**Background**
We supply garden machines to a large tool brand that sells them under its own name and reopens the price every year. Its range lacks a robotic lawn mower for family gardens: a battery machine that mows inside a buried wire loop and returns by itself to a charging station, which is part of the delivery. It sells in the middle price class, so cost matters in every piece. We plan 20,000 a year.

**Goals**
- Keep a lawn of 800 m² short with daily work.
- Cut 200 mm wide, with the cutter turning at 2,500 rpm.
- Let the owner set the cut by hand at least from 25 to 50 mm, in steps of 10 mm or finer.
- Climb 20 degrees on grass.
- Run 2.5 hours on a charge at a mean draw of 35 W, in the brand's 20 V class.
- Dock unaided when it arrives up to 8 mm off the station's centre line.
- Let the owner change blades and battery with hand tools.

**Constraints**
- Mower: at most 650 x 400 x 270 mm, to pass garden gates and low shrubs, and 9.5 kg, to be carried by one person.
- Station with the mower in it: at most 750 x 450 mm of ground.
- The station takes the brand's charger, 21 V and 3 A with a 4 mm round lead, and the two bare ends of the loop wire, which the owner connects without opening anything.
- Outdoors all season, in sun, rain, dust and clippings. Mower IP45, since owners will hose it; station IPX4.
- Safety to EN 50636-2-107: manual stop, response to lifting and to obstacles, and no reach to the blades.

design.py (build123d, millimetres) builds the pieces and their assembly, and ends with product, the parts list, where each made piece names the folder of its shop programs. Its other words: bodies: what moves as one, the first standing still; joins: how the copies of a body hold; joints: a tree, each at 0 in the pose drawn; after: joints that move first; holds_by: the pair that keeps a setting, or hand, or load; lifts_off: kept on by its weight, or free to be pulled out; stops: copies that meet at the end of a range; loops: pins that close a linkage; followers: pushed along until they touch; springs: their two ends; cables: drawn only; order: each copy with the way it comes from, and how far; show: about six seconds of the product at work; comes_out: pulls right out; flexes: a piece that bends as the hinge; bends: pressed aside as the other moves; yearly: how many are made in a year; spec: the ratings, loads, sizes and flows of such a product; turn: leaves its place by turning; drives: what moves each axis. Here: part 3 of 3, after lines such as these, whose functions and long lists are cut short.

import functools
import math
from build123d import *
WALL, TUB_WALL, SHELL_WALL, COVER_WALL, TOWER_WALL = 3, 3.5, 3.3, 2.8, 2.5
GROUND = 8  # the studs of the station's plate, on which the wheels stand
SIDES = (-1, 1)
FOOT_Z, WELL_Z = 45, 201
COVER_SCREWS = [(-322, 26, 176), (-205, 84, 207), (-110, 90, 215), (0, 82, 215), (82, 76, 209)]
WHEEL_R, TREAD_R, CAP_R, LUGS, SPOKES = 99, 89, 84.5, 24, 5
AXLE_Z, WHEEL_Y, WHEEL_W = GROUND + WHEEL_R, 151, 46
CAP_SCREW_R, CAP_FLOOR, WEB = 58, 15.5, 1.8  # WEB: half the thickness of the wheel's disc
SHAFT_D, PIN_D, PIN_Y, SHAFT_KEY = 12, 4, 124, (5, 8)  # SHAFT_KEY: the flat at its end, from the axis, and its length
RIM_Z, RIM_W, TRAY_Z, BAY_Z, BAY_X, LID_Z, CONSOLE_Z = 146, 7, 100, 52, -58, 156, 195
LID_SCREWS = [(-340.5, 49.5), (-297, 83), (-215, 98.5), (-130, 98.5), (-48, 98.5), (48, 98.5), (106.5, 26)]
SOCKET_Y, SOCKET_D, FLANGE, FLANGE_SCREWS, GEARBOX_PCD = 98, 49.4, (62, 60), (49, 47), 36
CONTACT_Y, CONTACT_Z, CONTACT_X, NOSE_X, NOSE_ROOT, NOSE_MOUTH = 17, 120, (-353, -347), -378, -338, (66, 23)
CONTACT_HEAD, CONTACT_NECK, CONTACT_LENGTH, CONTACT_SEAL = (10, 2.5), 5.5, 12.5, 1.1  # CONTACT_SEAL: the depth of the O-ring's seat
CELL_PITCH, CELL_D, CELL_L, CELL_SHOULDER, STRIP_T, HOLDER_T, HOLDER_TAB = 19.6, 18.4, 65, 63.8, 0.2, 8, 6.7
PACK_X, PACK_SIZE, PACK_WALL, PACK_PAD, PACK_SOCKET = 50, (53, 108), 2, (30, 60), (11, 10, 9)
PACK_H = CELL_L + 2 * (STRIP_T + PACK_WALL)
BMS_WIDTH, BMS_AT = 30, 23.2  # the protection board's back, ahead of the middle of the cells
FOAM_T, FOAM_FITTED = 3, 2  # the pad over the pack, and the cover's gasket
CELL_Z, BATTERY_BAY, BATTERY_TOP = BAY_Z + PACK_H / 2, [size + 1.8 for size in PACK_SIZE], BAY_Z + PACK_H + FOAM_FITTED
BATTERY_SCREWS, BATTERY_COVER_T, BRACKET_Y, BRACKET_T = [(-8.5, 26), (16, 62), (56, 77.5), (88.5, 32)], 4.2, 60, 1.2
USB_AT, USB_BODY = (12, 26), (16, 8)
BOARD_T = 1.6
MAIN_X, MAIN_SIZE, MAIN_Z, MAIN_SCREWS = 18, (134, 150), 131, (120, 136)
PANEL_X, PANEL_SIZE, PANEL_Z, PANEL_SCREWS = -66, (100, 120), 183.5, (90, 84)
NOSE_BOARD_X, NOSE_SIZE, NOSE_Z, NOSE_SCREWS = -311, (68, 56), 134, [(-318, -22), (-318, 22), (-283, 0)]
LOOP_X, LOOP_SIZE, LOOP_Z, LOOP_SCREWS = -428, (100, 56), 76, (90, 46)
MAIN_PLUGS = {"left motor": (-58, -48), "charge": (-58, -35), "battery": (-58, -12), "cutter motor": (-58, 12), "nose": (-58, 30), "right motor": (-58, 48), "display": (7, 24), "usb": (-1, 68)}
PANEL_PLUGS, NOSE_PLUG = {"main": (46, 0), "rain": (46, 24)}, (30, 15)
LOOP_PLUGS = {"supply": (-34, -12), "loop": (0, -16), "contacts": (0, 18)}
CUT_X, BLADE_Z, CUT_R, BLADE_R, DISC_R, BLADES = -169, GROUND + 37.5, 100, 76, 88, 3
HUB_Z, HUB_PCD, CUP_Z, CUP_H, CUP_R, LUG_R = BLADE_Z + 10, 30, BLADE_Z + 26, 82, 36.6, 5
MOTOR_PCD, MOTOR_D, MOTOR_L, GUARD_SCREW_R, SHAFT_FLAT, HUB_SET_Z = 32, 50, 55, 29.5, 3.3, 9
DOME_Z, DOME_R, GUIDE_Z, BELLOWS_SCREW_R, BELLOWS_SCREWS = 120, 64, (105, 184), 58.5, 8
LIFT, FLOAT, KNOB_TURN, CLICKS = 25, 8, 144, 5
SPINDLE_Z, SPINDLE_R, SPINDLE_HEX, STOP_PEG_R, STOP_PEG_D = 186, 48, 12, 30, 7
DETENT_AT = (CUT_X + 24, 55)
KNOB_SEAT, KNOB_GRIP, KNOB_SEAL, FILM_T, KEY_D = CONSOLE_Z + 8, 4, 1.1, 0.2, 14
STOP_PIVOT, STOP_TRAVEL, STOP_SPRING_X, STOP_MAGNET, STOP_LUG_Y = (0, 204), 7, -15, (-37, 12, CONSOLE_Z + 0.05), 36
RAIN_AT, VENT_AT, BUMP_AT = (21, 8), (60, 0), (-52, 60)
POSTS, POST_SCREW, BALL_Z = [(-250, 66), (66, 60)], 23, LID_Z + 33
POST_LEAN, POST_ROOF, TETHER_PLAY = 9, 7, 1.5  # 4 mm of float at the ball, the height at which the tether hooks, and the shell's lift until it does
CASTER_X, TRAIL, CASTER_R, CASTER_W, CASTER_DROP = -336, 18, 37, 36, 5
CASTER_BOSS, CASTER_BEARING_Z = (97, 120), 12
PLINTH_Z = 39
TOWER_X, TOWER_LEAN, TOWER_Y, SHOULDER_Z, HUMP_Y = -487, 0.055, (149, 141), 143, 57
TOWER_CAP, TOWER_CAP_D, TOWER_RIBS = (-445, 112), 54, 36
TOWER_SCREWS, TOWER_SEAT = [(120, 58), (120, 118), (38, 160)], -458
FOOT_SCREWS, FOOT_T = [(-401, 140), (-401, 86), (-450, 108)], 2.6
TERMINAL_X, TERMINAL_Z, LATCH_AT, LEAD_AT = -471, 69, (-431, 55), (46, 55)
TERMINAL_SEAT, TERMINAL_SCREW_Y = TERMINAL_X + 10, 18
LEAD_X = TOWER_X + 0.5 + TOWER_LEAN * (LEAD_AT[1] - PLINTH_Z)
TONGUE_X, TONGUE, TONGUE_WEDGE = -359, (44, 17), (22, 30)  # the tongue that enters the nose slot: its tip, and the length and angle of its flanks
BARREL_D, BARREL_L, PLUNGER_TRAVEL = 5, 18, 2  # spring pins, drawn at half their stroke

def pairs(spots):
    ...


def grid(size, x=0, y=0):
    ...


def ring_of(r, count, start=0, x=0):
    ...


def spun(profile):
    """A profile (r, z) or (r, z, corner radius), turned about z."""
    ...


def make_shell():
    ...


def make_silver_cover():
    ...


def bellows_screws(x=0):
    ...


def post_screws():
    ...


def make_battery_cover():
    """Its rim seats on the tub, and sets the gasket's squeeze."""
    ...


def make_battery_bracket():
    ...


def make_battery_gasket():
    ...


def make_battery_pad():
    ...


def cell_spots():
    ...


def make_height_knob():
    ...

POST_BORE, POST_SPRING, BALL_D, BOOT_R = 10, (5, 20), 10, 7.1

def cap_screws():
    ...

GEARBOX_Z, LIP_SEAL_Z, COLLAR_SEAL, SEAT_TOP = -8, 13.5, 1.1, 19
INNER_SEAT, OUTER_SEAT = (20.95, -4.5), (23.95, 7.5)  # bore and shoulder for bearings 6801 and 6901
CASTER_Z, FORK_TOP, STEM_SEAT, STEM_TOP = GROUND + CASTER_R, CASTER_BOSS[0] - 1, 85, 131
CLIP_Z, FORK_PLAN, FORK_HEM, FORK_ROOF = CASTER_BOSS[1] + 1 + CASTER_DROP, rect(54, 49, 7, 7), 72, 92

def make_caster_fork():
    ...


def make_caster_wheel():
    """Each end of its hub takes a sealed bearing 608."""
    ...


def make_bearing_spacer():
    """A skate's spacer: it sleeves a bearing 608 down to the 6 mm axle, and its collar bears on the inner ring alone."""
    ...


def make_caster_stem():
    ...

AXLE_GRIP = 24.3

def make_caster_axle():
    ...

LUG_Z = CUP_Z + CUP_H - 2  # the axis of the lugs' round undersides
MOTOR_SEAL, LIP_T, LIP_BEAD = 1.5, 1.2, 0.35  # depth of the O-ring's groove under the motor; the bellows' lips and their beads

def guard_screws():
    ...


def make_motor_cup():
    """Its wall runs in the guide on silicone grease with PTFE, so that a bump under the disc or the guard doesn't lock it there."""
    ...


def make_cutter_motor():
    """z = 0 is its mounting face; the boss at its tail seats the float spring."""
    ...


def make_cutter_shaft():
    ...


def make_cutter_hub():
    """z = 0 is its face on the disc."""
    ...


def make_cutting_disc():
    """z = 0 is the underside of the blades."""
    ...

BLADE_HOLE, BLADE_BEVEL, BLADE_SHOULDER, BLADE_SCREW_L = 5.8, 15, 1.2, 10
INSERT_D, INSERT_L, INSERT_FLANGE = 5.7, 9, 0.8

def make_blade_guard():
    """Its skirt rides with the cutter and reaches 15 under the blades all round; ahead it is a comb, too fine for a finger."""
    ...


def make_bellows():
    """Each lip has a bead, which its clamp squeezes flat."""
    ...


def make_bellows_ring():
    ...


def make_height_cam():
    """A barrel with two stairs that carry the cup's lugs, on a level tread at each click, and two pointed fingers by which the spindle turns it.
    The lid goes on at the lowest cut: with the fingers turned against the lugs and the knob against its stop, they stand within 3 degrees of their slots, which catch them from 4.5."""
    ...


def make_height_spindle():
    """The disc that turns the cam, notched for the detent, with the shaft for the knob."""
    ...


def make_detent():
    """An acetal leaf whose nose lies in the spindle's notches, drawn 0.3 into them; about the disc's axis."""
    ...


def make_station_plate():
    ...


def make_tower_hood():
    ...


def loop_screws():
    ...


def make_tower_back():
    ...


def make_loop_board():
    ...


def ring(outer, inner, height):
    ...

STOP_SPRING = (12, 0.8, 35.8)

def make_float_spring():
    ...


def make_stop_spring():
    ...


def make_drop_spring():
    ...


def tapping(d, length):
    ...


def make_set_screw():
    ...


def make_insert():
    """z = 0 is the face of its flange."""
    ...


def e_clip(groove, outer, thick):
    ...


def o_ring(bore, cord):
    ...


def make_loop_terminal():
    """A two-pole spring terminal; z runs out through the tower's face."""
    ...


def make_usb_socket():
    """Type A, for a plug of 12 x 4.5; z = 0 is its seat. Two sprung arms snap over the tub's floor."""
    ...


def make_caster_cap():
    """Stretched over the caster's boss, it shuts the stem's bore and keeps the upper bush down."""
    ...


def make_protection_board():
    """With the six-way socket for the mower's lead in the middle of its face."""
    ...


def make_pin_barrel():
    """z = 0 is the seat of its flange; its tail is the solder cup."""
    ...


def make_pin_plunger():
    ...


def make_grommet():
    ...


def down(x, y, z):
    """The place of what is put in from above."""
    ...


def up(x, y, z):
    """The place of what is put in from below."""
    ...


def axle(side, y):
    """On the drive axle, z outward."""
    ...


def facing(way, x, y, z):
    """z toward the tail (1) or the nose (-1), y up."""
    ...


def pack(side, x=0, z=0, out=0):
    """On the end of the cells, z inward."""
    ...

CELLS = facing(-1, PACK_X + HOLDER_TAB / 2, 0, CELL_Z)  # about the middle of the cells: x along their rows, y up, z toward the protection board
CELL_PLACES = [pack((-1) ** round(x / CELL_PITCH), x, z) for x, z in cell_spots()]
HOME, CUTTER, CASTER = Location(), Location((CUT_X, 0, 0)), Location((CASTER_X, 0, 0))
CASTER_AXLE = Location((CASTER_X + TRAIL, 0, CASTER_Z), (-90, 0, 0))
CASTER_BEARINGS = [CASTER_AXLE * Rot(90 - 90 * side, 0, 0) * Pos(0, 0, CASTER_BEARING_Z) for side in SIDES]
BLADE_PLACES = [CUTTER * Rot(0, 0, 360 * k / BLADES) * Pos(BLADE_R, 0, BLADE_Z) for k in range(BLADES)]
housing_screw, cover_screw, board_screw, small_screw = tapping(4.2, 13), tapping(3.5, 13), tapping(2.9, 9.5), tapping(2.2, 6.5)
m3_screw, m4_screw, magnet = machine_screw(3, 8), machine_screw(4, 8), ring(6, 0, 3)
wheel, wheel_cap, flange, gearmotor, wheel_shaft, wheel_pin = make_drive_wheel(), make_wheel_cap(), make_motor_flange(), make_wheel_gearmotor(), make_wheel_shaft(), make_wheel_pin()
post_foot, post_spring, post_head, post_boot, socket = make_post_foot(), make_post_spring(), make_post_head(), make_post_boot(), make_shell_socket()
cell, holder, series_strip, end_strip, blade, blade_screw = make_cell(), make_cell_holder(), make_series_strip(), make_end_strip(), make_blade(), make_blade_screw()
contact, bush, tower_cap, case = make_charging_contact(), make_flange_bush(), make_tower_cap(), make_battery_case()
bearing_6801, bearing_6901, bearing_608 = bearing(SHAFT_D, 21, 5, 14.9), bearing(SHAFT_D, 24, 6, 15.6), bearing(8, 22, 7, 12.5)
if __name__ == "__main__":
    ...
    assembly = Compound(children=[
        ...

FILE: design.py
        down(STOP_SPRING_X, 0, CONSOLE_Z) * make_stop_spring(),  # Stop spring-1
        *[down(*spot) * magnet for spot in pairs([STOP_MAGNET])],  # Stop magnet
        # battery, 5S2P
        *[place * cell for place in CELL_PLACES],  # Cell
        *[place * down(0, 0, CELL_SHOULDER) * ring(17.6, 10, 0.3) for place in CELL_PLACES],  # Cell insulator
        *[pack(side) * Rot(0, 0, 90 - 90 * side) * holder for side in SIDES],  # Cell holder
        *[pack(side, side * k * CELL_PITCH, 0, STRIP_T) * series_strip for side in SIDES for k in (-1.5, 0.5)],  # Series strip
        *[pack(side, side * 2 * CELL_PITCH, 0, STRIP_T) * end_strip for side in SIDES],  # End strip
        CELLS * down(0, 0, BMS_AT) * make_protection_board(),  # Protection board-1
        *[way(PACK_X, 0, CELL_Z) * case for way in (down, up)],  # Battery case
        down(PACK_X, 0, BAY_Z + PACK_H) * make_battery_pad(),  # Battery pad-1
        down(0, 0, BAY_Z - FOAM_FITTED) * make_battery_gasket(),  # Battery gasket-1
        Location((*USB_AT, BAY_Z), (0, 0, 90)) * make_usb_socket(),  # USB socket-1
        down(PACK_X, 0, BAY_Z - BRACKET_T) * make_battery_bracket(),  # Battery bracket-1
        *[up(PACK_X, side * BRACKET_Y, BAY_Z - BRACKET_T) * tapping(3.5, 9.5) for side in SIDES],  # Bracket screw
        HOME * make_battery_cover(),  # Battery cover-1
        *[up(x, y, BAY_Z - BATTERY_COVER_T) * cover_screw for x, y in pairs(BATTERY_SCREWS)],  # Battery screw
        # drives, left then right
        *[axle(side, SOCKET_Y) * flange for side in SIDES],  # Motor flange
        *[axle(side, SOCKET_Y + GEARBOX_Z) * gearmotor for side in SIDES],  # Wheel gearmotor
        *[axle(side, SOCKET_Y + GEARBOX_Z) * wheel_shaft for side in SIDES],  # Wheel shaft
        *[axle(side, SOCKET_Y + GEARBOX_Z + WALL) * Pos(*spot) * m3_screw for side in SIDES for spot in ring_of(GEARBOX_PCD / 2, 4, 45)],  # Gearbox screw, thread lock
        *[axle(side, SOCKET_Y + WALL) * Pos(*spot) * housing_screw for side in SIDES for spot in grid(FLANGE_SCREWS)],  # Flange screw
        *[axle(side, SOCKET_Y - 1.35) * o_ring(48.6, 2) for side in SIDES],  # Flange O-ring
        *[axle(side, SOCKET_Y + GEARBOX_Z + COLLAR_SEAL / 2) * o_ring(41, 1.5) for side in SIDES],  # Collar O-ring
        *[axle(side, SOCKET_Y + INNER_SEAT[1]) * bearing_6801[0] for side in SIDES],  # Shaft bearing outer ring
        *[axle(side, SOCKET_Y + INNER_SEAT[1]) * bearing_6801[1] for side in SIDES],  # Shaft bearing inner ring
        *[axle(side, SOCKET_Y + OUTER_SEAT[1]) * bearing_6901[0] for side in SIDES],  # Wheel bearing outer ring
        *[axle(side, SOCKET_Y + OUTER_SEAT[1]) * bearing_6901[1] for side in SIDES],  # Wheel bearing inner ring
        *[axle(side, SOCKET_Y + LIP_SEAL_Z) * spun([(12.1, 0), (12.1, 5), (6.4, 5), (5.9, 2), (7, 1.5), (7.6, 3.6), (10.4, 3.6), (10.4, 0)]) for side in SIDES],  # Lip seal
        *[axle(side, WHEEL_Y) * wheel for side in SIDES],  # Drive wheel
        *[axle(side, WHEEL_Y) * wheel_cap for side in SIDES],  # Wheel cap
        *[axle(side, WHEEL_Y) * up(x, y, -WEB) * cover_screw for side in SIDES for x, y in cap_screws()],  # Cap screw
        *[down(0, side * PIN_Y, AXLE_Z) * wheel_pin for side in SIDES],  # Wheel pin
        # caster
        CASTER * down(0, 0, CASTER_BOSS[0] - 1) * bush,  # Caster bush-1
        CASTER * up(0, 0, CASTER_BOSS[1] + 1) * bush,  # Caster bush-2
        CASTER * make_caster_fork(),  # Caster fork-1
        CASTER * make_caster_stem(),  # Caster stem-1
        CASTER * down(0, 0, CLIP_Z) * e_clip(7, 14, 0.9),  # Stem clip-1
        CASTER * down(0, 0, STEM_TOP - 2) * ring(4, 0, 3),  # Lift magnet-1
        CASTER * make_caster_cap(),  # Caster cap-1
        CASTER * down(0, 0, FORK_ROOF) * make_drop_spring(),  # Drop spring-1
        CASTER_AXLE * make_caster_wheel(),  # Caster wheel-1
        *[place * bearing_608[0] for place in CASTER_BEARINGS],  # Caster bearing outer ring
        *[place * bearing_608[1] for place in CASTER_BEARINGS],  # Caster bearing inner ring
        *[place * make_bearing_spacer() for place in CASTER_BEARINGS],  # Bearing spacer
        CASTER_AXLE * make_caster_axle(),  # Caster axle-1
        CASTER_AXLE * down(0, 0, AXLE_GRIP + 0.2) * e_clip(5, 11, 0.7),  # Axle clip-1
        # cutter and height adjustment
        CUTTER * make_motor_cup(),  # Motor cup-1
        down(CUT_X, 0, CUP_Z + 3 - MOTOR_SEAL / 2) * o_ring(43, 2),  # Motor O-ring-1
        down(CUT_X, 0, CUP_Z + 3) * make_cutter_motor(),  # Cutter motor-1
        down(CUT_X, 0, CUP_Z + 3) * make_cutter_shaft(),  # Cutter shaft-1
        *[up(x, y, CUP_Z) * m4_screw for x, y in ring_of(MOTOR_PCD / 2, 4, 0, CUT_X)],  # Motor screw, thread lock
        CUTTER * make_blade_guard(),  # Blade guard-1
        *[CUTTER * up(x, y, CUP_Z - 3.5) * cover_screw for x, y in guard_screws()],  # Guard screw
        CUTTER * make_bellows(),  # Bellows-1
        CUTTER * make_bellows_ring(),  # Bellows ring-1
        *[up(x, y, DOME_Z - 3) * board_screw for x, y in bellows_screws(CUT_X)],  # Bellows screw
        down(CUT_X, 0, HUB_Z) * make_cutter_hub(),  # Cutter hub-1
        facing(1, CUT_X + SHAFT_FLAT + 6, 0, HUB_Z + HUB_SET_Z) * make_set_screw(),  # Hub set screw, thread lock-1
        down(CUT_X, 0, BLADE_Z) * make_cutting_disc(),  # Cutting disc-1
        *[up(x, y, HUB_Z - 3) * m4_screw for x, y in ring_of(HUB_PCD / 2, 3, 60, CUT_X)],  # Disc screw, thread lock
        *[place * down(0, 0, BLADE_SHOULDER) * make_insert() for place in BLADE_PLACES],  # Blade insert
        *[place * blade for place in BLADE_PLACES],  # Blade
        *[place * up(0, 0, 0) * blade_screw for place in BLADE_PLACES],  # Blade screw, thread lock
        CUTTER * make_height_cam(),  # Height cam-1
        CUTTER * make_height_spindle(),  # Height spindle-1
        down(CUT_X, 0, CONSOLE_Z - WALL - 0.9) * o_ring(13.6, 1.5),  # Spindle O-ring-1
        down(CUT_X, 0, CONSOLE_Z + 1) * make_height_knob(),  # Height knob-1
        down(CUT_X, 0, KNOB_SEAT - KNOB_SEAL / 2) * o_ring(3.5, 1.5),  # Knob O-ring-1
        up(CUT_X, 0, KNOB_SEAT - KNOB_GRIP) * cover_screw,  # Knob screw-1
        down(CUT_X, 0, CUP_Z + 3 + MOTOR_L) * make_float_spring(),  # Float spring-1
        CUTTER * make_detent(),  # Detent-1
        *[up(DETENT_AT[0] + dx, DETENT_AT[1], SPINDLE_Z) * small_screw for dx in (0, 9)],  # Detent screw
        # floating shell
        *[down(x, y, LID_Z) * post_foot for x, y in pairs(POSTS)],  # Post foot
        *[down(x, y, LID_Z + WALL) * board_screw for x, y in post_screws()],  # Post screw
        *[down(x, y, LID_Z + POST_SPRING[0]) * post_spring for x, y in pairs(POSTS)],  # Post spring
        *[down(x, y, LID_Z) * post_boot for x, y in pairs(POSTS)],  # Post boot
        *[down(x, y, BALL_Z) * post_head for x, y in pairs(POSTS)],  # Post head
        *[up(x, y, LID_Z + POST_ROOF - TETHER_PLAY) * tapping(2.9, 19) for x, y in pairs(POSTS)],  # Post tether
        *[down(x, y, BALL_Z) * socket for x, y in pairs(POSTS)],  # Shell socket
        HOME * make_shell(),  # Shell-1
        HOME * make_silver_cover(),  # Silver cover-1
        *[up(x, y, z - WALL) * cover_screw for x, y, z in pairs(COVER_SCREWS)],  # Cover screw
        *[down(x, y, WELL_Z - 3) * magnet for x, y in pairs([BUMP_AT])],  # Bump magnet
        # charging station
        HOME * make_station_plate(),  # Station plate-1
        HOME * make_tower_hood(),  # Tower hood-1
        HOME * make_tower_back(),  # Tower back-1
        *[facing(1, TOWER_SEAT + TOWER_WALL, y, z) * cover_screw for y, z in [(side * y, z) for y, z in TOWER_SCREWS for side in SIDES]],  # Tower screw
        *[down(x, y, PLINTH_Z + FOOT_T) * cover_screw for x, y in pairs(FOOT_SCREWS)],  # Foot screw

        *[down(x, y, SHOULDER_Z + 2) * tower_cap for x, y in pairs([TOWER_CAP])],  # Tower cap
        facing(-1, LOOP_X, 0, LOOP_Z) * make_loop_board(),  # Loop board-1
        *[facing(-1, LOOP_X - BOARD_T, y, z) * board_screw for y, z in loop_screws()],  # Loop board screw
        facing(-1, TERMINAL_SEAT + 2, 0, TERMINAL_Z) * make_loop_terminal(),  # Loop terminal-1
        *[facing(1, TERMINAL_SEAT + 2, side * TERMINAL_SCREW_Y, TERMINAL_Z) * board_screw for side in SIDES],  # Terminal screw
        facing(1, LEAD_X, *LEAD_AT) * make_grommet(),  # Grommet-1
        *[facing(1, TONGUE_X, side * CONTACT_Y, CONTACT_Z) * make_pin_barrel() for side in SIDES],  # Charging pin barrel
        *[facing(1, TONGUE_X, side * CONTACT_Y, CONTACT_Z) * make_pin_plunger() for side in SIDES],  # Charging pin plunger
    ])


def made(folder, material, finish, **more):
    return {"folder": folder, "material": material, "finish": finish, **more}


def bought(name, finish, material, grams, **more):
    return {"bought": name, "finish": finish, "material": material, "grams": grams, **more}


def standard(name, *pieces):
    return {piece: {"bought": name, "finish": "stainless steel"} for piece in pieces}


def tapped(d, pitch, spots, depth):
    return [{"male": False, "d": d, "pitch": pitch, "from": [x, y, 0], "to": [x, y, depth]} for x, y in spots]


def copies(piece, count, first=1):
    return [f"{piece}-{k}" for k in range(first, first + count)]


BLACK, DARK, SILVER = "#26272a plastic", "#1b1b1d plastic", "#a9abad plastic"
GEARMOTOR = "brushless gear motor 20 V 25 W, 32 mm, three stages 100:1, with Hall encoder"
CASTER_BEARING = "sealed ball bearing 608-2RS"
CHARGING_PIN = "spring-loaded charging pin 5 A, 4 mm stroke, 2 N, with a knurled 5 mm barrel"
CUTTER_MOTOR = "brushless motor 20 V 70 W 2500 rpm, 50 mm, with Hall encoder and two sealed 608 bearings"

pieces = {
    "Shell": made("shell", "ASA", BLACK),
    "Silver cover": made("silver_cover", "ASA", SILVER),
    "Tub": made("tub", "PP-GF30", DARK),
    "Lid": made("lid", "ASA", DARK),
    "Lid seal": made("lid_seal", "silicone", "white rubber"),
    "Carry handle": made("carry_handle", "PP-GF30", DARK),
    "Battery cover": made("battery_cover", "PP-GF30", DARK),
    "Battery bracket": made("battery_bracket", "galvanised steel DX51D", "zinc steel"),
    "Battery gasket": made("battery_gasket", "foam", "black rubber"),
    "Battery case": made("battery_case", "PC-ABS V0", DARK),
    "Battery pad": made("battery_pad", "foam", "black rubber"),
    "Cell holder": made("cell_holder", "PC-ABS V0", DARK),
    "Series strip": made("series_strip", "steel DC01", "nickel"),
    "End strip": made("end_strip", "steel DC01", "nickel"),
    "Charging contact": made("charging_contact", "brass C260", "nickel", threads=[{"male": True, "d": 4, "pitch": 0.7, "from": [0, 0, CONTACT_X[0] - CONTACT_X[1] - 0.7], "to": [0, 0, -CONTACT_LENGTH]}]),
    "Keypad film": made("keypad_film", "PET", DARK),
    "Display window": made("display_window", "PC", "clear"),
    "Stop button": made("stop_button", "ASA", "#d8101c plastic"),
    "Stop pivot": made("stop_pivot", "stainless steel 304", "stainless steel"),
    "Stop spring": made("stop_spring", "stainless steel 304", "stainless steel"),
    "Height knob": made("height_knob", "ASA", "#96989a plastic"),
    "Height spindle": made("height_spindle", "PA6-GF30", DARK),
    "Height cam": made("height_cam", "acetal (POM)", "white plastic"),
    "Detent": made("detent", "acetal (POM)", "white plastic", flexible=True),
    "Float spring": made("float_spring", "stainless steel 304", "stainless steel"),
    "Motor cup": made("motor_cup", "PP-GF30", DARK),
    "Blade guard": made("blade_guard", "PA6-GF30", DARK),
    "Bellows": made("bellows", "rubber EPDM", "black rubber"),
    "Bellows ring": made("bellows_ring", "PP-GF30", DARK),
    "Cutter hub": made("cutter_hub", "aluminium 6061-T6", "aluminium"),
    "Cutting disc": made("cutting_disc", "PA6-GF30", DARK),
    "Blade": made("blade", "stainless steel 420", "stainless steel"),
    "Blade screw, thread lock": made("blade_screw", "stainless steel 304", "stainless steel", threads=[{"male": True, "d": 4, "pitch": 0.7, "from": [0, 0, -BLADE_SHOULDER - 0.7], "to": [0, 0, -BLADE_SCREW_L]}]),
    "Drive wheel": made("drive_wheel", "PP-GF30", BLACK),
    "Wheel cap": made("wheel_cap", "ASA", "#303134 plastic"),
    "Motor flange": made("motor_flange", "PBT-GF30", DARK),
    "Caster fork": made("caster_fork", "PA6-GF30", DARK),
    "Caster wheel": made("caster_wheel", "PP-GF30", DARK),
    "Drop spring": made("drop_spring", "stainless steel 304", "stainless steel"),
    "Caster stem": made("caster_stem", "stainless steel 304", "stainless steel"),
    "Caster axle": made("caster_axle", "stainless steel 304", "stainless steel"),
    "Post foot": made("post_foot", "PA6-GF30", DARK),
    "Post head": made("post_head", "PA6-GF30", DARK),
    "Post spring": made("post_spring", "stainless steel 304", "stainless steel"),
    "Post boot": made("post_boot", "rubber EPDM", "black rubber"),
    "Shell socket": made("shell_socket", "rubber EPDM", "black rubber"),
    "Main board": made("main_board", "FR4", "green"),
    "Display board": made("display_board", "FR4", "green"),
    "Nose board": made("nose_board", "FR4", "green"),
    "Loop board": made("loop_board", "FR4", "green"),
    "Station plate": made("station_plate", "PP", DARK),
    "Tower hood": made("tower_hood", "ASA", BLACK),
    "Tower back": made("tower_back", "ASA", DARK),
    "Tower cap": made("tower_cap", "rubber EPDM", "black rubber"),
    "Wheel gearmotor": bought(GEARMOTOR, "steel", "steel", 470, threads=tapped(3, 0.5, ring_of(GEARBOX_PCD / 2, 4, 45), -6)),
    "Wheel shaft": bought(GEARMOTOR, "steel", "steel", 64),
    "Cutter motor": bought(CUTTER_MOTOR, "aluminium", "steel", 490, threads=tapped(4, 0.7, ring_of(MOTOR_PCD / 2, 4), 9)),
    "Cutter shaft": bought(CUTTER_MOTOR, "steel", "steel", 24),
    "Cell": bought("lithium-ion cell 18650, 3.6 V 3.5 Ah", "#3d8f6b plastic", "steel", 48),
    "Protection board": bought("5S protection board (BMS) with thermistor and fuse for a 20 V 7.0 Ah lithium-ion battery", "green", "FR4", 12),
    "LCD": bought("LCD module 3.3 V, 54 x 20, with backlight", "#8d9492 plastic", "glass", 9),
    "Vent membrane": bought("self-adhesive vent patch on a polyester carrier, 12 mm", "white plastic", "PET", 0.05),
    "Ring terminal": bought("crimp ring terminal M4", "tin", "copper", 0.8),
    "Electrode terminal": bought("crimp ring terminal M3", "tin", "copper", 0.4),
    "Cell insulator": bought("self-adhesive insulating ring for an 18650 cell", "#3f6b5a plastic", "PET", 0.07),
    "Bearing spacer": bought("flanged skate spacer 6x8 for bearing 608", "aluminium", "aluminium 6061-T6", 0.7),
    "Lip seal": bought("radial shaft seal 12x24x5", "black rubber", "rubber NBR", 3),
    "Wheel pin": bought("slotted spring pin ISO 8752 4x20", "blackened steel", "spring steel", 1.2),
    "Caster bush": bought("sintered bronze flange bush 8x12x9", "bronze", "sintered bronze", 4.5),
    "Caster cap": bought("rubber end cap, 16 mm bore", "black rubber", "rubber EPDM", 2.4),
    "Blade insert": bought("flanged and knurled heat-set insert M4 x 9", "brass", "brass C360", 1.1, threads=[{"male": False, "d": 4, "pitch": 0.7, "from": [0, 0, 1], "to": [0, 0, INSERT_L]}]),
    "Charging pin barrel": bought(CHARGING_PIN, "nickel", "brass C360", 2),
    "Charging pin plunger": bought(CHARGING_PIN, "nickel", "brass C360", 0.9),
    "Loop terminal": bought("two-pole spring terminal 3 A", DARK, "PA6", 9),
    "USB socket": bought("USB-A snap-in panel socket", DARK, "PBT-GF30", 4),
    "Grommet": bought("strain relief grommet for 4 mm cable", "black rubber", "rubber EPDM", 0.4),
    "Wheel bearing outer ring": {"bought": "BEARING 6901"},
    "Wheel bearing inner ring": {"bought": "BEARING 6901"},
    "Shaft bearing outer ring": {"bought": "BEARING 6801"},
    "Shaft bearing inner ring": {"bought": "BEARING 6801"},
    "Caster bearing outer ring": bought(CASTER_BEARING, "steel", "steel", 8.5),
    "Caster bearing inner ring": bought(CASTER_BEARING, "steel", "steel", 3.5),
    "Flange O-ring": {"bought": "ORING 48.6x2"},
    "Spindle O-ring": {"bought": "ORING 13.6x1.5"},
    "Contact O-ring": {"bought": "ORING 5.5x1.5"},
    "Collar O-ring": {"bought": "ORING 41x1.5"},
    "Motor O-ring": {"bought": "ORING 43x2"},
    "Knob O-ring": {"bought": "ORING 3.5x1.5"},
    "Stop magnet": {"bought": "MAGNET 6x3"},
    "Bump magnet": {"bought": "MAGNET 6x3"},
    "Lift magnet": {"bought": "MAGNET 4x3"},
    **standard("TAPPING 4.2x13", "Lid screw", "Flange screw"),
    **standard("TAPPING 4.2x16", "Handle screw"),
    **standard("TAPPING 3.5x13", "Battery screw", "Cap screw", "Guard screw", "Knob screw", "Cover screw", "Tower screw", "Foot screw"),
    **standard("TAPPING 3.5x9.5", "Bracket screw"),
    **standard("TAPPING 2.9x9.5", "Main board screw", "Nose board screw", "Display board screw", "Loop board screw", "Bellows screw", "Post screw", "Terminal screw"),
    **standard("TAPPING 2.9x19", "Post tether"),
    **standard("TAPPING 2.2x6.5", "Detent screw"),
    **standard("ISO7045 M3x8", "Gearbox screw, thread lock", "Rain electrode"),
    **standard("ISO7045 M4x8", "Motor screw, thread lock", "Disc screw, thread lock"),
    **standard("ISO4026 M4x6", "Hub set screw, thread lock"),
    **standard("ISO4032 M4", "Contact nut"),
    **standard("ISO4032 M3", "Electrode nut"),
    **standard("DIN6799 7", "Stem clip"),
    **standard("DIN6799 5", "Axle clip"),
}

COUNTS = {"Lid screw": 2 * len(LID_SCREWS), "Cover screw": 2 * len(COVER_SCREWS), "Battery screw": 2 * len(BATTERY_SCREWS), "Tower screw": 2 * len(TOWER_SCREWS),
          "Foot screw": 2 * len(FOOT_SCREWS), "Bellows screw": BELLOWS_SCREWS, "Cell": 10, "Cell insulator": 10,
          **dict.fromkeys(("Post screw", "Gearbox screw, thread lock", "Flange screw"), 8),
          **dict.fromkeys(("Main board screw", "Display board screw", "Loop board screw", "Series strip", "Motor screw, thread lock", "Guard screw",
                           "Post foot", "Post spring", "Post boot", "Post head", "Post tether", "Shell socket"), 4),
          **dict.fromkeys(("Nose board screw", "Disc screw, thread lock", "Blade insert", "Blade", "Blade screw, thread lock"), 3),
          **dict.fromkeys(("Handle screw", "Bracket screw", "Charging contact", "Contact O-ring", "Ring terminal", "Rain electrode", "Electrode nut", "Stop magnet", "Cell holder", "End strip", "Motor flange", "Wheel gearmotor", "Flange O-ring",
                           "Wheel bearing outer ring", "Lip seal", "Caster bush", "Detent screw", "Bump magnet", "Tower cap", "Terminal screw", "Collar O-ring", "Charging pin barrel", "Contact nut",
                           "Electrode terminal", "Battery case", "Shaft bearing outer ring", "Caster bearing outer ring", "Caster bearing inner ring", "Bearing spacer"), 2)}


def every(*names):
    return [copy for name in names for copy in copies(name, COUNTS.get(name, 1))]


def put(what, way=None, travel=40, **more):
    return {"put": every(what) if isinstance(what, str) and what in pieces else [what] if isinstance(what, str) else what, **({"from": way, "travel": travel} if way else {}), **more}


def rings(name, k):
    return [f"{name} bearing {which} ring-{k}" for which in ("outer", "inner")]


def joined(a, b, how):
    """Each copy of a to the copy of b with its number, or to the only one."""
    return [[copy, f"{b}-{k % COUNTS.get(b, 1) + 1}", how] for k, copy in enumerate(every(a))]


ABOVE, BELOW, AHEAD, ASTERN, LEFT, RIGHT = [0, 0, 1], [0, 0, -1], [-1, 0, 0], [1, 0, 0], [0, -1, 0], [0, 1, 0]
WHEELS = (("left", 1, LEFT, RIGHT), ("right", 2, RIGHT, LEFT))
CELLS_AT = [round(x / CELL_PITCH) for x, _ in cell_spots()]
STRIPS_OVER = {"Series strip-1": (1, 2), "Series strip-2": (-1, 0), "Series strip-3": (-2, -1), "Series strip-4": (0, 1), "End strip-1": (-2,), "End strip-2": (2,)}

order = [
    *[step for name, k, out, inward in WHEELS for step in (
        {"group": f"{name} drive", "steps": [put(f"Motor flange-{k}"), put(rings("Shaft", k), out), put(rings("Wheel", k), out), put(f"Collar O-ring-{k}", inward),
                                             put([f"Wheel gearmotor-{k}", f"Wheel shaft-{k}"], inward, 70), put(copies("Gearbox screw, thread lock", 4, 4 * k - 3), out), put(f"Lip seal-{k}", out, 50), put(f"Flange O-ring-{k}", inward, 100)]},
        {"group": f"{name} wheel", "steps": [put(f"Drive wheel-{k}"), put(f"Wheel cap-{k}", out), put(copies("Cap screw", SPOKES, SPOKES * (k - 1) + 1), inward)]})],
    {"group": "cup", "steps": [put("Motor cup"), put("Motor O-ring", ABOVE, 90), put(["Cutter motor-1", "Cutter shaft-1"], ABOVE, 110), put("Motor screw, thread lock", BELOW), put("Cutter hub", BELOW), put("Hub set screw, thread lock", ASTERN)]},
    {"group": "disc", "steps": [put("Cutting disc"), put("Blade insert", BELOW), put("Blade", BELOW), put("Blade screw, thread lock", BELOW)]},
    {"group": "caster wheel", "steps": [put("Caster wheel"), *[put(what, out) for _, k, out, _ in WHEELS for what in (rings("Caster", k), f"Bearing spacer-{k}")]]},
    {"group": "caster", "steps": [put("Caster fork"), put("Caster stem", BELOW, 110), put("Lift magnet", ABOVE), put("@caster wheel", BELOW, 70), put("Caster axle", LEFT, 65), put("Axle clip", AHEAD, 15)]},
    {"group": "battery", "steps": [put("Cell holder-1"), put("Cell", ABOVE), put("Protection board", ABOVE), put("Cell holder-2", ABOVE),
                                   *[put([f"Cell insulator-{k + 1}" for k, column in enumerate(CELLS_AT) if column % 2 == odd], way) for odd, way in enumerate((BELOW, ABOVE))],
                                   put(["Series strip-1", "Series strip-2", "End strip-1"], BELOW), put(["Series strip-3", "Series strip-4", "End strip-2"], ABOVE),
                                   put("Battery case-1", BELOW), put("Battery case-2", ABOVE), put("Battery pad", ABOVE)]},
    {"group": "button", "steps": [put("Stop button"), put("Stop magnet", BELOW)]},
    {"group": "panel", "steps": [put("Display board"), put("LCD", ABOVE)]},
    *[{"group": f"post {k}", "steps": [put(f"Post foot-{k}"), put(f"Post spring-{k}", ABOVE), put(f"Post head-{k}", ABOVE), put(f"Post tether-{k}", BELOW), put(f"Post boot-{k}", ABOVE, 50)]} for k in range(1, 5)],
    {"group": "lid", "steps": [put("Lid"), put("Vent membrane", ABOVE), put("Rain electrode", ABOVE), put("Electrode terminal", BELOW), put("Electrode nut", BELOW), put("@panel", BELOW, 60), put("Display board screw", BELOW), put("Display window", ABOVE), put("Keypad film", ABOVE),
                               put("Spindle O-ring", BELOW), put("Height spindle", BELOW, 70), put("Knob O-ring", ABOVE), put("Height knob", ABOVE), put("Knob screw", BELOW), put("Detent", BELOW), put("Detent screw", BELOW),
                               put("Stop spring", ABOVE), put("@button", ABOVE, 50), put("Stop pivot", LEFT, 100),
                               *[put(f"@post {k}", ABOVE) for k in range(1, 5)], put("Post screw", ABOVE)]},
    {"group": "shell", "steps": [put("Shell"), put("Silver cover", ABOVE, 110), put("Cover screw", BELOW), put("Shell socket", BELOW), put("Bump magnet", BELOW)]},
    {"group": "tower back", "steps": [put("Tower back"), put("Loop board", AHEAD, 50), put("Loop board screw", AHEAD), *[put([f"Charging pin barrel-{k}", f"Charging pin plunger-{k}"], ASTERN) for k in (1, 2)]]},
    {"group": "tower", "steps": [put("Tower hood"), put("Loop terminal", ASTERN, 100), put("Terminal screw", ASTERN), put("Grommet", AHEAD), put("@tower back", ASTERN, 90), put("Tower screw", ASTERN, 70)]},
    {"group": "station", "steps": [put("Station plate"), put("@tower", ABOVE), put(copies("Foot screw", 4), ABOVE), put(copies("Foot screw", 2, 5), ABOVE, 135), put("Tower cap", ABOVE)]},
    put("Tub"),
    put("USB socket", BELOW), put("Contact nut", ABOVE), put("Ring terminal", ABOVE), put("Contact O-ring", AHEAD), put("Charging contact", AHEAD),
    put("Caster bush-1", BELOW), put("Caster bush-2", ABOVE), put("Drop spring", BELOW), put("@caster", BELOW, 60), put("Stem clip", ASTERN, 15), put("Caster cap", ABOVE),
    put("Height cam", ABOVE, 70), put("@cup", ABOVE, 140), put("Bellows", BELOW, 80), put("Bellows ring", BELOW, 80), put("Bellows screw", BELOW, 70),
    *[step for name, k, out, _ in WHEELS for step in (put(f"@{name} drive", out, 100), put(copies("Flange screw", 4, 4 * k - 3), out))],
    put("Nose board", ABOVE), put("Nose board screw", ABOVE), put("Main board", ABOVE), put("Main board screw", ABOVE),
    put("Float spring", ABOVE, 70), put("Lid seal", ABOVE), put("@lid", ABOVE, 70), put("Lid screw", ABOVE),
    put("Carry handle", BELOW, 100), put("Handle screw", BELOW, 60),
    put("@battery", BELOW, 80), put("Battery bracket", BELOW), put("Bracket screw", BELOW), put("Battery gasket", BELOW), put("Battery cover", BELOW), put("Battery screw", BELOW),
    *[step for name, k, out, _ in WHEELS for step in (put(f"@{name} wheel", out, 50), put(f"Wheel pin-{k}", ABOVE, 50))],
    put("Blade guard", BELOW), put("Guard screw", BELOW), put("@disc", BELOW), put("Disc screw, thread lock", BELOW),
    put("@shell", ABOVE, 200),
    put("@station", AHEAD, 300),
]

# Rails. The pack (5S2P, 20 V, 10 A fuse) feeds VBAT. The power key, or the station, starts VSYS (0.5 A), and the controller holds it on until it is switched off; then the pack feeds nothing.
# The stop switch passes VBAT to VMOT, 7 A at most, only while both Hall channels of the red button find their magnet at rest; the controller reads both channels and VMOT,
# and keeps the bridges stopped until the keys start it again. VMOT feeds three DRV8312 bridges (3.5 A, 6.5 A peak), driven with sines from the Hall edges: left wheel, right wheel and cutter,
# each through an eight-way lead with its three phases, 5 V and three Hall lines. Their 12 V gate supply comes from VSYS, so that they brake by shorting the phases after a stop.
# 5 V, 1 A, comes from VSYS for Hall boards, buzzer and USB; 3.3 V, 0.5 A, from 5 V for controller, radio and tilt sensor,
# for the display board (LCD, keys, stop sensors, the shell's bump and lift sensors, rain electrodes) and for the nose board (loop coils, the caster's lift sensor). All magnets have their north pole up.
# The charger (21 V, 3 A, constant current then voltage; left out) feeds the loop board, which drives the boundary loop, and switches the spring pins on once it finds the mower on them;
# the studs take that to VBAT through a 5 A fuse, the charge switch and a diode. The controller opens that switch at 4.1 V a cell, and outside 0 to 45 C.
def lead(d, *way, body="chassis", finish="black rubber"):
    """A cable through points (x, y, z, direction), or (body, x, y, z, direction)."""
    return {"d": d, "finish": finish, "through": [[p[0] if p[4:] else body, list(p[-4:-1]), list(p[-1])] for p in way]}


def into(plug, height, arch=15, aside=0):
    """Over the main board's front edge and down into one of its plugs."""
    x, y, top = MAIN_X + MAIN_PLUGS[plug][0], MAIN_PLUGS[plug][1] + aside, MAIN_Z + BOARD_T + height
    return [(x - 2 * arch, y, top + 4, ABOVE), (x - arch, y, top + 4 + arch, ASTERN), (x, y, top + 4, BELOW), (x, y, top, BELOW)]


def on_pack(x, y, z, way):
    """A point and a direction about the middle of the cells."""
    return PACK_X + HOLDER_TAB / 2 - z, -x, CELL_Z + y, (-way[2], -way[0], way[1])


def over_cells(x, y):
    """Along the cells to the back of the protection board."""
    side = math.copysign(1, x)
    if abs(x) < BMS_WIDTH / 2:
        return [on_pack(x, y, BMS_AT, (0, 0, 1))]
    return [on_pack(x - 5 * side, y, 20.6, (-side, 0, 0)), on_pack(18 * side, y, 20.6, (-side, 0, 0)), on_pack(11 * side, y, BMS_AT, (-side, 0, 1))]


POWER_PLUG, SIGNAL_PLUG, POLE_Y = 10, 4.3, CELL_L / 2
PANEL_EDGE, PANEL_WAY = PANEL_X + PANEL_SIZE[0] / 2, PANEL_Z + BOARD_T + 2.2
LOOP_FACE = LOOP_X - BOARD_T
POLES = ((-1, "red rubber"), (1, "black rubber"))

cables = [
    *[lead(4, (-17.5, side * 9, AXLE_Z, AHEAD), (-42, side * 19, 113, (-1, side * 0.8, 0.4)), *into(plug, POWER_PLUG)) for side, plug in zip(SIDES, ("left motor", "right motor"))],
    lead(4, ("cutter", CUT_X + 19, 0, CUP_Z + 3 + MOTOR_L, ABOVE), ("cutter", CUT_X + 19, 0, LUG_Z - 13, ABOVE), ("cutter", CUT_X + 31.6, 0, LUG_Z - 0.4, ASTERN), ("cutter", CUT_X + 47, 0, LUG_Z - 0.4, ASTERN),
         (-106, 3, 143, (0.6, 0.2, -1)), (-88, 9, 130, ASTERN), *into("cutter motor", POWER_PLUG)),
    # the pack's two ends, and a sense wire from each strip between them
    *[lead(1.6, on_pack(45 * side, side * POLE_Y, 0, (0.3 * side, -side, 0)), on_pack(47.5 * side, 24 * side, 0, (0, -side, 0)), on_pack(50 * side, 16 * side, 10, (0, 0, 1)), on_pack(47 * side, 14.5 * side, 17.8, (-side, 0, 1)),
           *over_cells(44 * side, 14 * side), finish=colour) for side, colour in POLES],
    *[lead(0.8, on_pack(x, side * POLE_Y, 2, (0, -side, 0)), on_pack(x, y + side * 5, 2, (0, -side, 0)), on_pack(x, y, 7, (0, 0, 1)), on_pack(x, y, 16, (0, 0, 1)), *over_cells(x, y), finish="white rubber")
      for side in SIDES for x, y in ((-1.5 * side * CELL_PITCH, 7 * side), (0.5 * side * CELL_PITCH, 10 * side))],
    # the mower's lead to the pack, with a loop that lets the pack come out before it is unplugged
    lead(4.5, on_pack(0, 0, BMS_AT + BOARD_T + PACK_SOCKET[2], (0, 0, 1)), (6, 0, 84, (-1, 0, -0.3)), (-12, 16, 80, (-0.3, 1, 0)), (-28, 33, 81, AHEAD), (-44, 16, 88, (0, -1, 0.7)), (-45, -2, 103, (-0.3, -0.7, 1)), (-56, -9, 118, (-1, -0.2, 0.9)),
         *into("battery", POWER_PLUG)),
    *[lead(2.2, (CONTACT_X[1] + 9, side * CONTACT_Y, CONTACT_Z + 6.5, ASTERN), (-318, side * 12, 126.5, (1, -0.2 - 0.2 * side, 0)), (-293, 1.6 * side - 16, 126.5, (1, -0.8, 0)), (-225, 1.6 * side - 60, 127, (1, -0.4, 0)),
           (CUT_X, 1.6 * side - 70, 127, ASTERN), (-112, 1.6 * side - 56, 127, (1, 0.6, 0)), (-84, 1.6 * side - 39, 131, (1, 0.5, 0.5)), *into("charge", POWER_PLUG, aside=1.5 * side), finish=colour) for side, colour in POLES],
    lead(3, (NOSE_BOARD_X + NOSE_SIZE[0] / 2, NOSE_PLUG[1], NOSE_Z + BOARD_T + 2.2, ASTERN), (-248, 36, 133, (1, 1, -0.2)), (CUT_X, 70, 127, ASTERN), (-112, 56, 127, (1, -0.6, 0)), (-84, 35, 127, (1, -0.6, 0.2)), *into("nose", SIGNAL_PLUG)),
    # the lid's lead, with a loop that lets the lid be lifted before it is unplugged
    lead(4, (PANEL_EDGE, 0, PANEL_WAY, ASTERN), (8, -10, 182, (1, -1, -0.4)), (17, -33, 175, (0, -1, -0.2)), (-1, -51, 171, AHEAD), (-19, -33, 168, RIGHT), (-7, -6, 167, (1, 1, 0)), (17, 17, 161, (1, 1, -0.9)),
         (MAIN_X + MAIN_PLUGS["display"][0], MAIN_PLUGS["display"][1], MAIN_Z + BOARD_T + SIGNAL_PLUG, BELOW), finish="grey rubber"),
    *[lead(1.2, (PANEL_EDGE, PANEL_PLUGS["rain"][1] + 0.7 * side, PANEL_WAY, ASTERN), (-3, 14 + 5 * side, 189, (1, -1.2 + 0.5 * side, 0.1)), (RAIN_AT[0] - 10, side * RAIN_AT[1], CONSOLE_Z - WALL - 1.4, ASTERN), finish=colour) for side, colour in POLES],
    lead(3, (*USB_AT, BAY_Z + 20, ABOVE), (3, 34, 83, (-1, 0.8, 0.2)), (-20, 53, 88, (-0.7, 1, 0.6)), (-27, 72, 108, (0, 0.5, 1)), (-25, 79, 130, ABOVE), (-8, 76, 147, (1, -0.3, 0.1)), (6, 71, 148, (1, -0.3, 0)), (MAIN_X + MAIN_PLUGS["usb"][0], MAIN_PLUGS["usb"][1], MAIN_Z + BOARD_T + SIGNAL_PLUG, BELOW)),
    # station: the charger's lead along the ledge, the spring pins, the loop terminal
    lead(4, (-420, 154, PLINTH_Z + 2.1, AHEAD), (-460, 153, PLINTH_Z + 2.1, AHEAD), (-490, 122, PLINTH_Z + 2.1, LEFT), (-493, 80, PLINTH_Z + 2.1, (-0.3, -1, 0)), (-503, 58, 48, (0, -1, 0.6)), (LEAD_X - 3, *LEAD_AT, ASTERN), (LEAD_X + 8, *LEAD_AT, ASTERN),
         (LOOP_FACE - POWER_PLUG, -LOOP_PLUGS["supply"][0], LOOP_Z + LOOP_PLUGS["supply"][1], ASTERN), body="station"),
    *[lead(1.8, (LOOP_FACE - POWER_PLUG, 1.5 * side, LOOP_Z + LOOP_PLUGS["contacts"][1], AHEAD), (-452, 7 * side, 107, ABOVE), (-439, 13 * side, CONTACT_Z, ASTERN), (TONGUE_X - BARREL_L, CONTACT_Y * side, CONTACT_Z, ASTERN),
           body="station", finish=colour) for side, colour in POLES],
    *[lead(1.2, (TERMINAL_SEAT + 8, 6 * side, TERMINAL_Z, ASTERN), (LOOP_FACE - 7, 1.25 * side, LOOP_Z + LOOP_PLUGS["loop"][1], ASTERN), body="station", finish=colour) for side, colour in POLES],
]

DOCK_RUN, TURN = 320, 60


def driven(run, turn, **more):
    rolled = {f"{name} wheel": round((math.degrees(run) - out[1] * WHEEL_Y * turn) / WHEEL_R) for name, _, out, _ in WHEELS}
    return {"travel.slide": run, "travel.turn": turn, **rolled, **more}


product = {
    "name": "Robotic lawn mower with charging station",
    "yearly": 20000,
    "pieces": pieces,
    "bodies": {
        "station": every("Station plate"),
        "chassis": every("Tub", "Lid", "Lid seal", "Lid screw", "Vent membrane", "Carry handle", "Handle screw", "Charging contact", "Contact O-ring", "Ring terminal", "Contact nut", "Main board", "Main board screw", "Nose board", "Nose board screw",
                         "Display board", "Display board screw", "LCD", "Display window", "Keypad film", "Rain electrode", "Electrode terminal", "Electrode nut", "Stop pivot", "Stop spring", "Cell", "Cell insulator", "Cell holder", "Series strip", "End strip", "Protection board",
                         "USB socket", "Battery bracket", "Bracket screw", "Battery gasket", "Battery cover", "Battery screw", "Motor flange", "Wheel gearmotor", "Gearbox screw, thread lock", "Flange screw", "Flange O-ring", "Wheel bearing outer ring", "Lip seal", "Caster bush",
                         "Battery case", "Battery pad", "Shaft bearing outer ring", "Drop spring", "Caster cap", "Collar O-ring", "Bellows", "Bellows ring", "Bellows screw", "Spindle O-ring", "Float spring", "Detent", "Detent screw", "Post foot", "Post screw", "Post spring", "Post boot"),
        **{f"post {k}": [f"Post head-{k}", f"Post tether-{k}"] for k in range(1, 5)},
        **{f"charging pin {k}": [f"Charging pin plunger-{k}"] for k in (1, 2)},
        **{f"{name} wheel": [f"{piece}-{k}" for piece in ("Drive wheel", "Wheel cap", "Wheel pin", "Wheel shaft", "Shaft bearing inner ring", "Wheel bearing inner ring")] + copies("Cap screw", SPOKES, SPOKES * (k - 1) + 1) for name, k, *_ in WHEELS},
        "caster": every("Caster fork", "Caster stem", "Stem clip", "Lift magnet", "Caster axle", "Axle clip", "Caster bearing inner ring", "Bearing spacer"),
        "caster wheel": every("Caster wheel", "Caster bearing outer ring"),
        "knob": every("Height knob", "Height spindle", "Height cam", "Knob O-ring", "Knob screw"),
        "cutter": every("Motor cup", "Motor O-ring", "Cutter motor", "Motor screw, thread lock", "Blade guard", "Guard screw"),
        "disc": every("Cutter shaft", "Cutter hub", "Hub set screw, thread lock", "Cutting disc", "Disc screw, thread lock", "Blade insert", "Blade screw, thread lock"),
        **{f"blade {k}": [f"Blade-{k}"] for k in range(1, BLADES + 1)},
        "shell": every("Shell", "Silver cover", "Cover screw", "Shell socket", "Bump magnet"),
        "button": every("Stop button", "Stop magnet"),
    },
    "joins": [
        *joined("Vent membrane", "Lid", "glue"), *joined("Keypad film", "Lid", "glue"), *joined("Display window", "Lid", "glue"), *joined("Display window", "Keypad film", "glue"), *joined("LCD", "Display board", "solder"), *joined("Stop pivot", "Lid", "press"),
        *joined("Rain electrode", "Lid", "glue"),  # its nut holds it; the glue is a sealant under its head
        *joined("Stop magnet", "Stop button", "glue"), *joined("Bump magnet", "Shell", "glue"), *joined("Lift magnet", "Caster stem", "glue"), *joined("Caster stem", "Caster fork", "press"), *joined("Caster bush", "Tub", "press"),
        *joined("Shaft bearing outer ring", "Motor flange", "press"), *joined("Wheel bearing outer ring", "Motor flange", "press"), *joined("Lip seal", "Motor flange", "press"),
        *joined("Caster bearing outer ring", "Caster wheel", "press"), *joined("Bearing spacer", "Caster bearing inner ring", "press"),
        *joined("Cell insulator", "Cell", "glue"), ["Battery case-1", "Battery case-2", "weld"], ["Battery pad-1", "Battery case-2", "glue"],
        *joined("Blade insert", "Cutting disc", "press"),  # pressed in hot, so that the plastic flows into the knurl
        *[[f"{a}-{k}", f"Wheel shaft-{k}", "press"] for k in (1, 2) for a in ("Shaft bearing inner ring", "Wheel bearing inner ring", "Wheel pin")],
        *[[strip, f"Cell-{k + 1}", "weld"] for strip, columns in STRIPS_OVER.items() for k, column in enumerate(CELLS_AT) if column in columns],
        *joined("Post spring", "Post foot", "press"), *joined("Post boot", "Post foot", "press"), *joined("Post spring", "Post head", "press"), *joined("Shell socket", "Shell", "press"),
        *joined("Caster cap", "Tub", "press"), *joined("Charging pin barrel", "Tower back", "press"), *joined("Tower cap", "Tower hood", "press"),
        *joined("USB socket", "Tub", "snap"), *joined("Grommet", "Tower hood", "snap"), *joined("Tower back", "Tower hood", "snap"), *joined("Stem clip", "Caster stem", "snap"), *joined("Axle clip", "Caster axle", "snap"),
    ],
    "joints": [
        {"name": "travel", "type": "turn-slide", "on": "station", "moves": "chassis", "at": [0, 0, GROUND], "axis": [1, 0, 0], "about": [0, 0, 1], "range": {"slide": [0, DOCK_RUN], "turn": [-TURN, TURN]},
         "after": {"travel.slide": DOCK_RUN}, "lifts_off": True, "comes_out": True},
        *[{"name": f"{name} wheel", "type": "hinge", "on": "chassis", "moves": f"{name} wheel", "at": [0, out[1] * (SOCKET_Y + OUTER_SEAT[1]), AXLE_Z], "axis": [0, 1, 0]} for name, _, out, _ in WHEELS],
        {"name": "caster swivel", "type": "hinge", "on": "chassis", "moves": "caster", "at": [CASTER_X, 0, TRAY_Z], "axis": [0, 0, 1]},
        {"name": "caster wheel", "type": "hinge", "on": "caster", "moves": "caster wheel", "at": [CASTER_X + TRAIL, 0, CASTER_Z], "axis": [0, 1, 0]},
        {"name": "height knob", "type": "hinge", "on": "chassis", "moves": "knob", "at": [CUT_X, 0, CONSOLE_Z], "axis": [0, 0, 1], "range": [-KNOB_TURN / 2, KNOB_TURN / 2], "holds_by": ["Detent-1", "Height spindle-1"]},
        {"name": "cutter lift", "type": "slide", "on": "chassis", "moves": "cutter", "at": [CUT_X, 0, DOME_Z], "axis": [0, 0, 1], "range": [-LIFT / 2 - 1, LIFT / 2 + FLOAT]},
        {"name": "cutting disc", "type": "hinge", "on": "cutter", "moves": "disc", "at": [CUT_X, 0, CUP_Z + 10], "axis": [0, 0, 1]},
        *[{"name": f"blade {k + 1}", "type": "hinge", "on": "disc", "moves": f"blade {k + 1}", "at": [x, y, BLADE_Z], "axis": [0, 0, 1]} for k, (x, y) in enumerate(ring_of(BLADE_R, BLADES, 0, CUT_X))],
        *[{"name": f"post {k + 1}", "type": "hinge", "on": "chassis", "moves": f"post {k + 1}", "at": [x, y, LID_Z + POST_ROOF], "axis": [0, 1, 0], "range": [-POST_LEAN, POST_LEAN], "flexes": f"Post spring-{k + 1}"}
          for k, (x, y) in enumerate(pairs(POSTS))],
        {"name": "shell float", "type": "hinge", "on": "post 1", "moves": "shell", "at": [*pairs(POSTS)[0], BALL_Z], "axis": [0, 1, 0]},
        {"name": "stop button", "type": "hinge", "on": "chassis", "moves": "button", "at": [STOP_PIVOT[0], 0, STOP_PIVOT[1]], "axis": [0, -1, 0], "range": [0, STOP_TRAVEL]},
        *[{"name": f"charging pin {k}", "type": "slide", "on": "station", "moves": f"charging pin {k}", "at": [TONGUE_X, side * CONTACT_Y, CONTACT_Z], "axis": [1, 0, 0], "range": [-PLUNGER_TRAVEL, PLUNGER_TRAVEL]}
          for k, side in enumerate(SIDES, 1)],
    ],
    "stops": [*[{"joint": "height knob", "at": side * KNOB_TURN / 2, "between": ["Height spindle-1", "Lid-1"]} for side in SIDES],
              *[{"joint": "stop button", "at": end, "between": ["Stop button-1", "Lid-1"]} for end in (0, STOP_TRAVEL)],
              *[{"joint": f"post {k}", "at": side * POST_LEAN, "between": [f"Shell socket-{k}", f"Post foot-{k}"]} for k in range(1, 5) for side in SIDES],
              *[{"joint": f"charging pin {k}", "at": side * PLUNGER_TRAVEL, "between": [f"Charging pin plunger-{k}", f"Charging pin barrel-{k}"]} for k in (1, 2) for side in SIDES]],
    "loops": [{"between": ["shell", f"post {k + 1}"], "type": "ball", "at": [x, y, BALL_Z], "axis": [0, 1, 0]} for k, (x, y) in enumerate(pairs(POSTS)) if k],
    "followers": [{"joint": "cutter lift", "between": ["Motor cup-1", "Height cam-1"], "toward": -1},
                  *[{"joint": f"charging pin {k}", "between": [f"Charging pin plunger-{k}", f"Charging contact-{k}"], "toward": 1} for k in (1, 2)]],
    "bends": [["Detent-1", "Height spindle-1"]],
    "springs": [
        {"copy": "Float spring-1", "from": ["cutter", [CUT_X, 0, CUP_Z + 3 + MOTOR_L]], "to": ["knob", [CUT_X, 0, SPINDLE_Z]]},
        {"copy": "Bellows-1", "from": ["cutter", [CUT_X, 0, CUP_Z - LIP_T]], "to": ["chassis", [CUT_X, 0, DOME_Z]]},
        {"copy": "Drop spring-1", "from": ["caster", [CASTER_X, 0, FORK_ROOF]], "to": ["chassis", [CASTER_X, 0, TRAY_Z]]},
        {"copy": "Stop spring-1", "from": ["chassis", [STOP_SPRING_X, 0, CONSOLE_Z]], "to": ["button", [STOP_SPRING_X, 0, CONSOLE_Z + STOP_SPRING[2]]]},
        *[{"copy": f"{piece}-{k + 1}", "from": ["chassis", [x, y, LID_Z + POST_SPRING[0]]], "to": [f"post {k + 1}", [x, y, LID_Z + POST_SPRING[1]]]} for piece in ("Post spring", "Post boot") for k, (x, y) in enumerate(pairs(POSTS))],
    ],
    "drives": [
        *[{"joint": f"{name} wheel", "by": [f"Wheel gearmotor-{k}", f"Wheel shaft-{k}"], "rated": 2.5, "peak": 4.5, "speed": 240, "brake": False} for name, k, *_ in WHEELS],
        {"joint": "cutting disc", "by": ["Cutter motor-1", "Cutter shaft-1"], "rated": 0.2, "peak": 0.4, "speed": 15000, "brake": False},
    ],
    "cables": cables,
    "order": order,
    "show": [
        {"move": {"height knob": KNOB_TURN / 2}, "seconds": 0.7},
        {"move": driven(DOCK_RUN, 0, **{"caster swivel": 180, "caster wheel": -400}), "seconds": 1.5},
        {"move": driven(DOCK_RUN, TURN, **{"caster swivel": 270, "caster wheel": -900, "height knob": -KNOB_TURN / 4, "cutting disc": 1080}), "seconds": 1.1},
        {"move": driven(DOCK_RUN, 0, **{"caster swivel": 90, "caster wheel": -1400, "cutting disc": 3240}), "seconds": 1.1},
        {"move": driven(0, 0, **{"caster swivel": 0, "caster wheel": -1800, "height knob": 0, "cutting disc": 5400}), "seconds": 1.6},
    ],
    "spec": {"grams": 9500, "volts": 20, "watts": 35, "run_hours": 2.5, "ip": 45, "rpm": 2500, "use": "outdoor"},
}
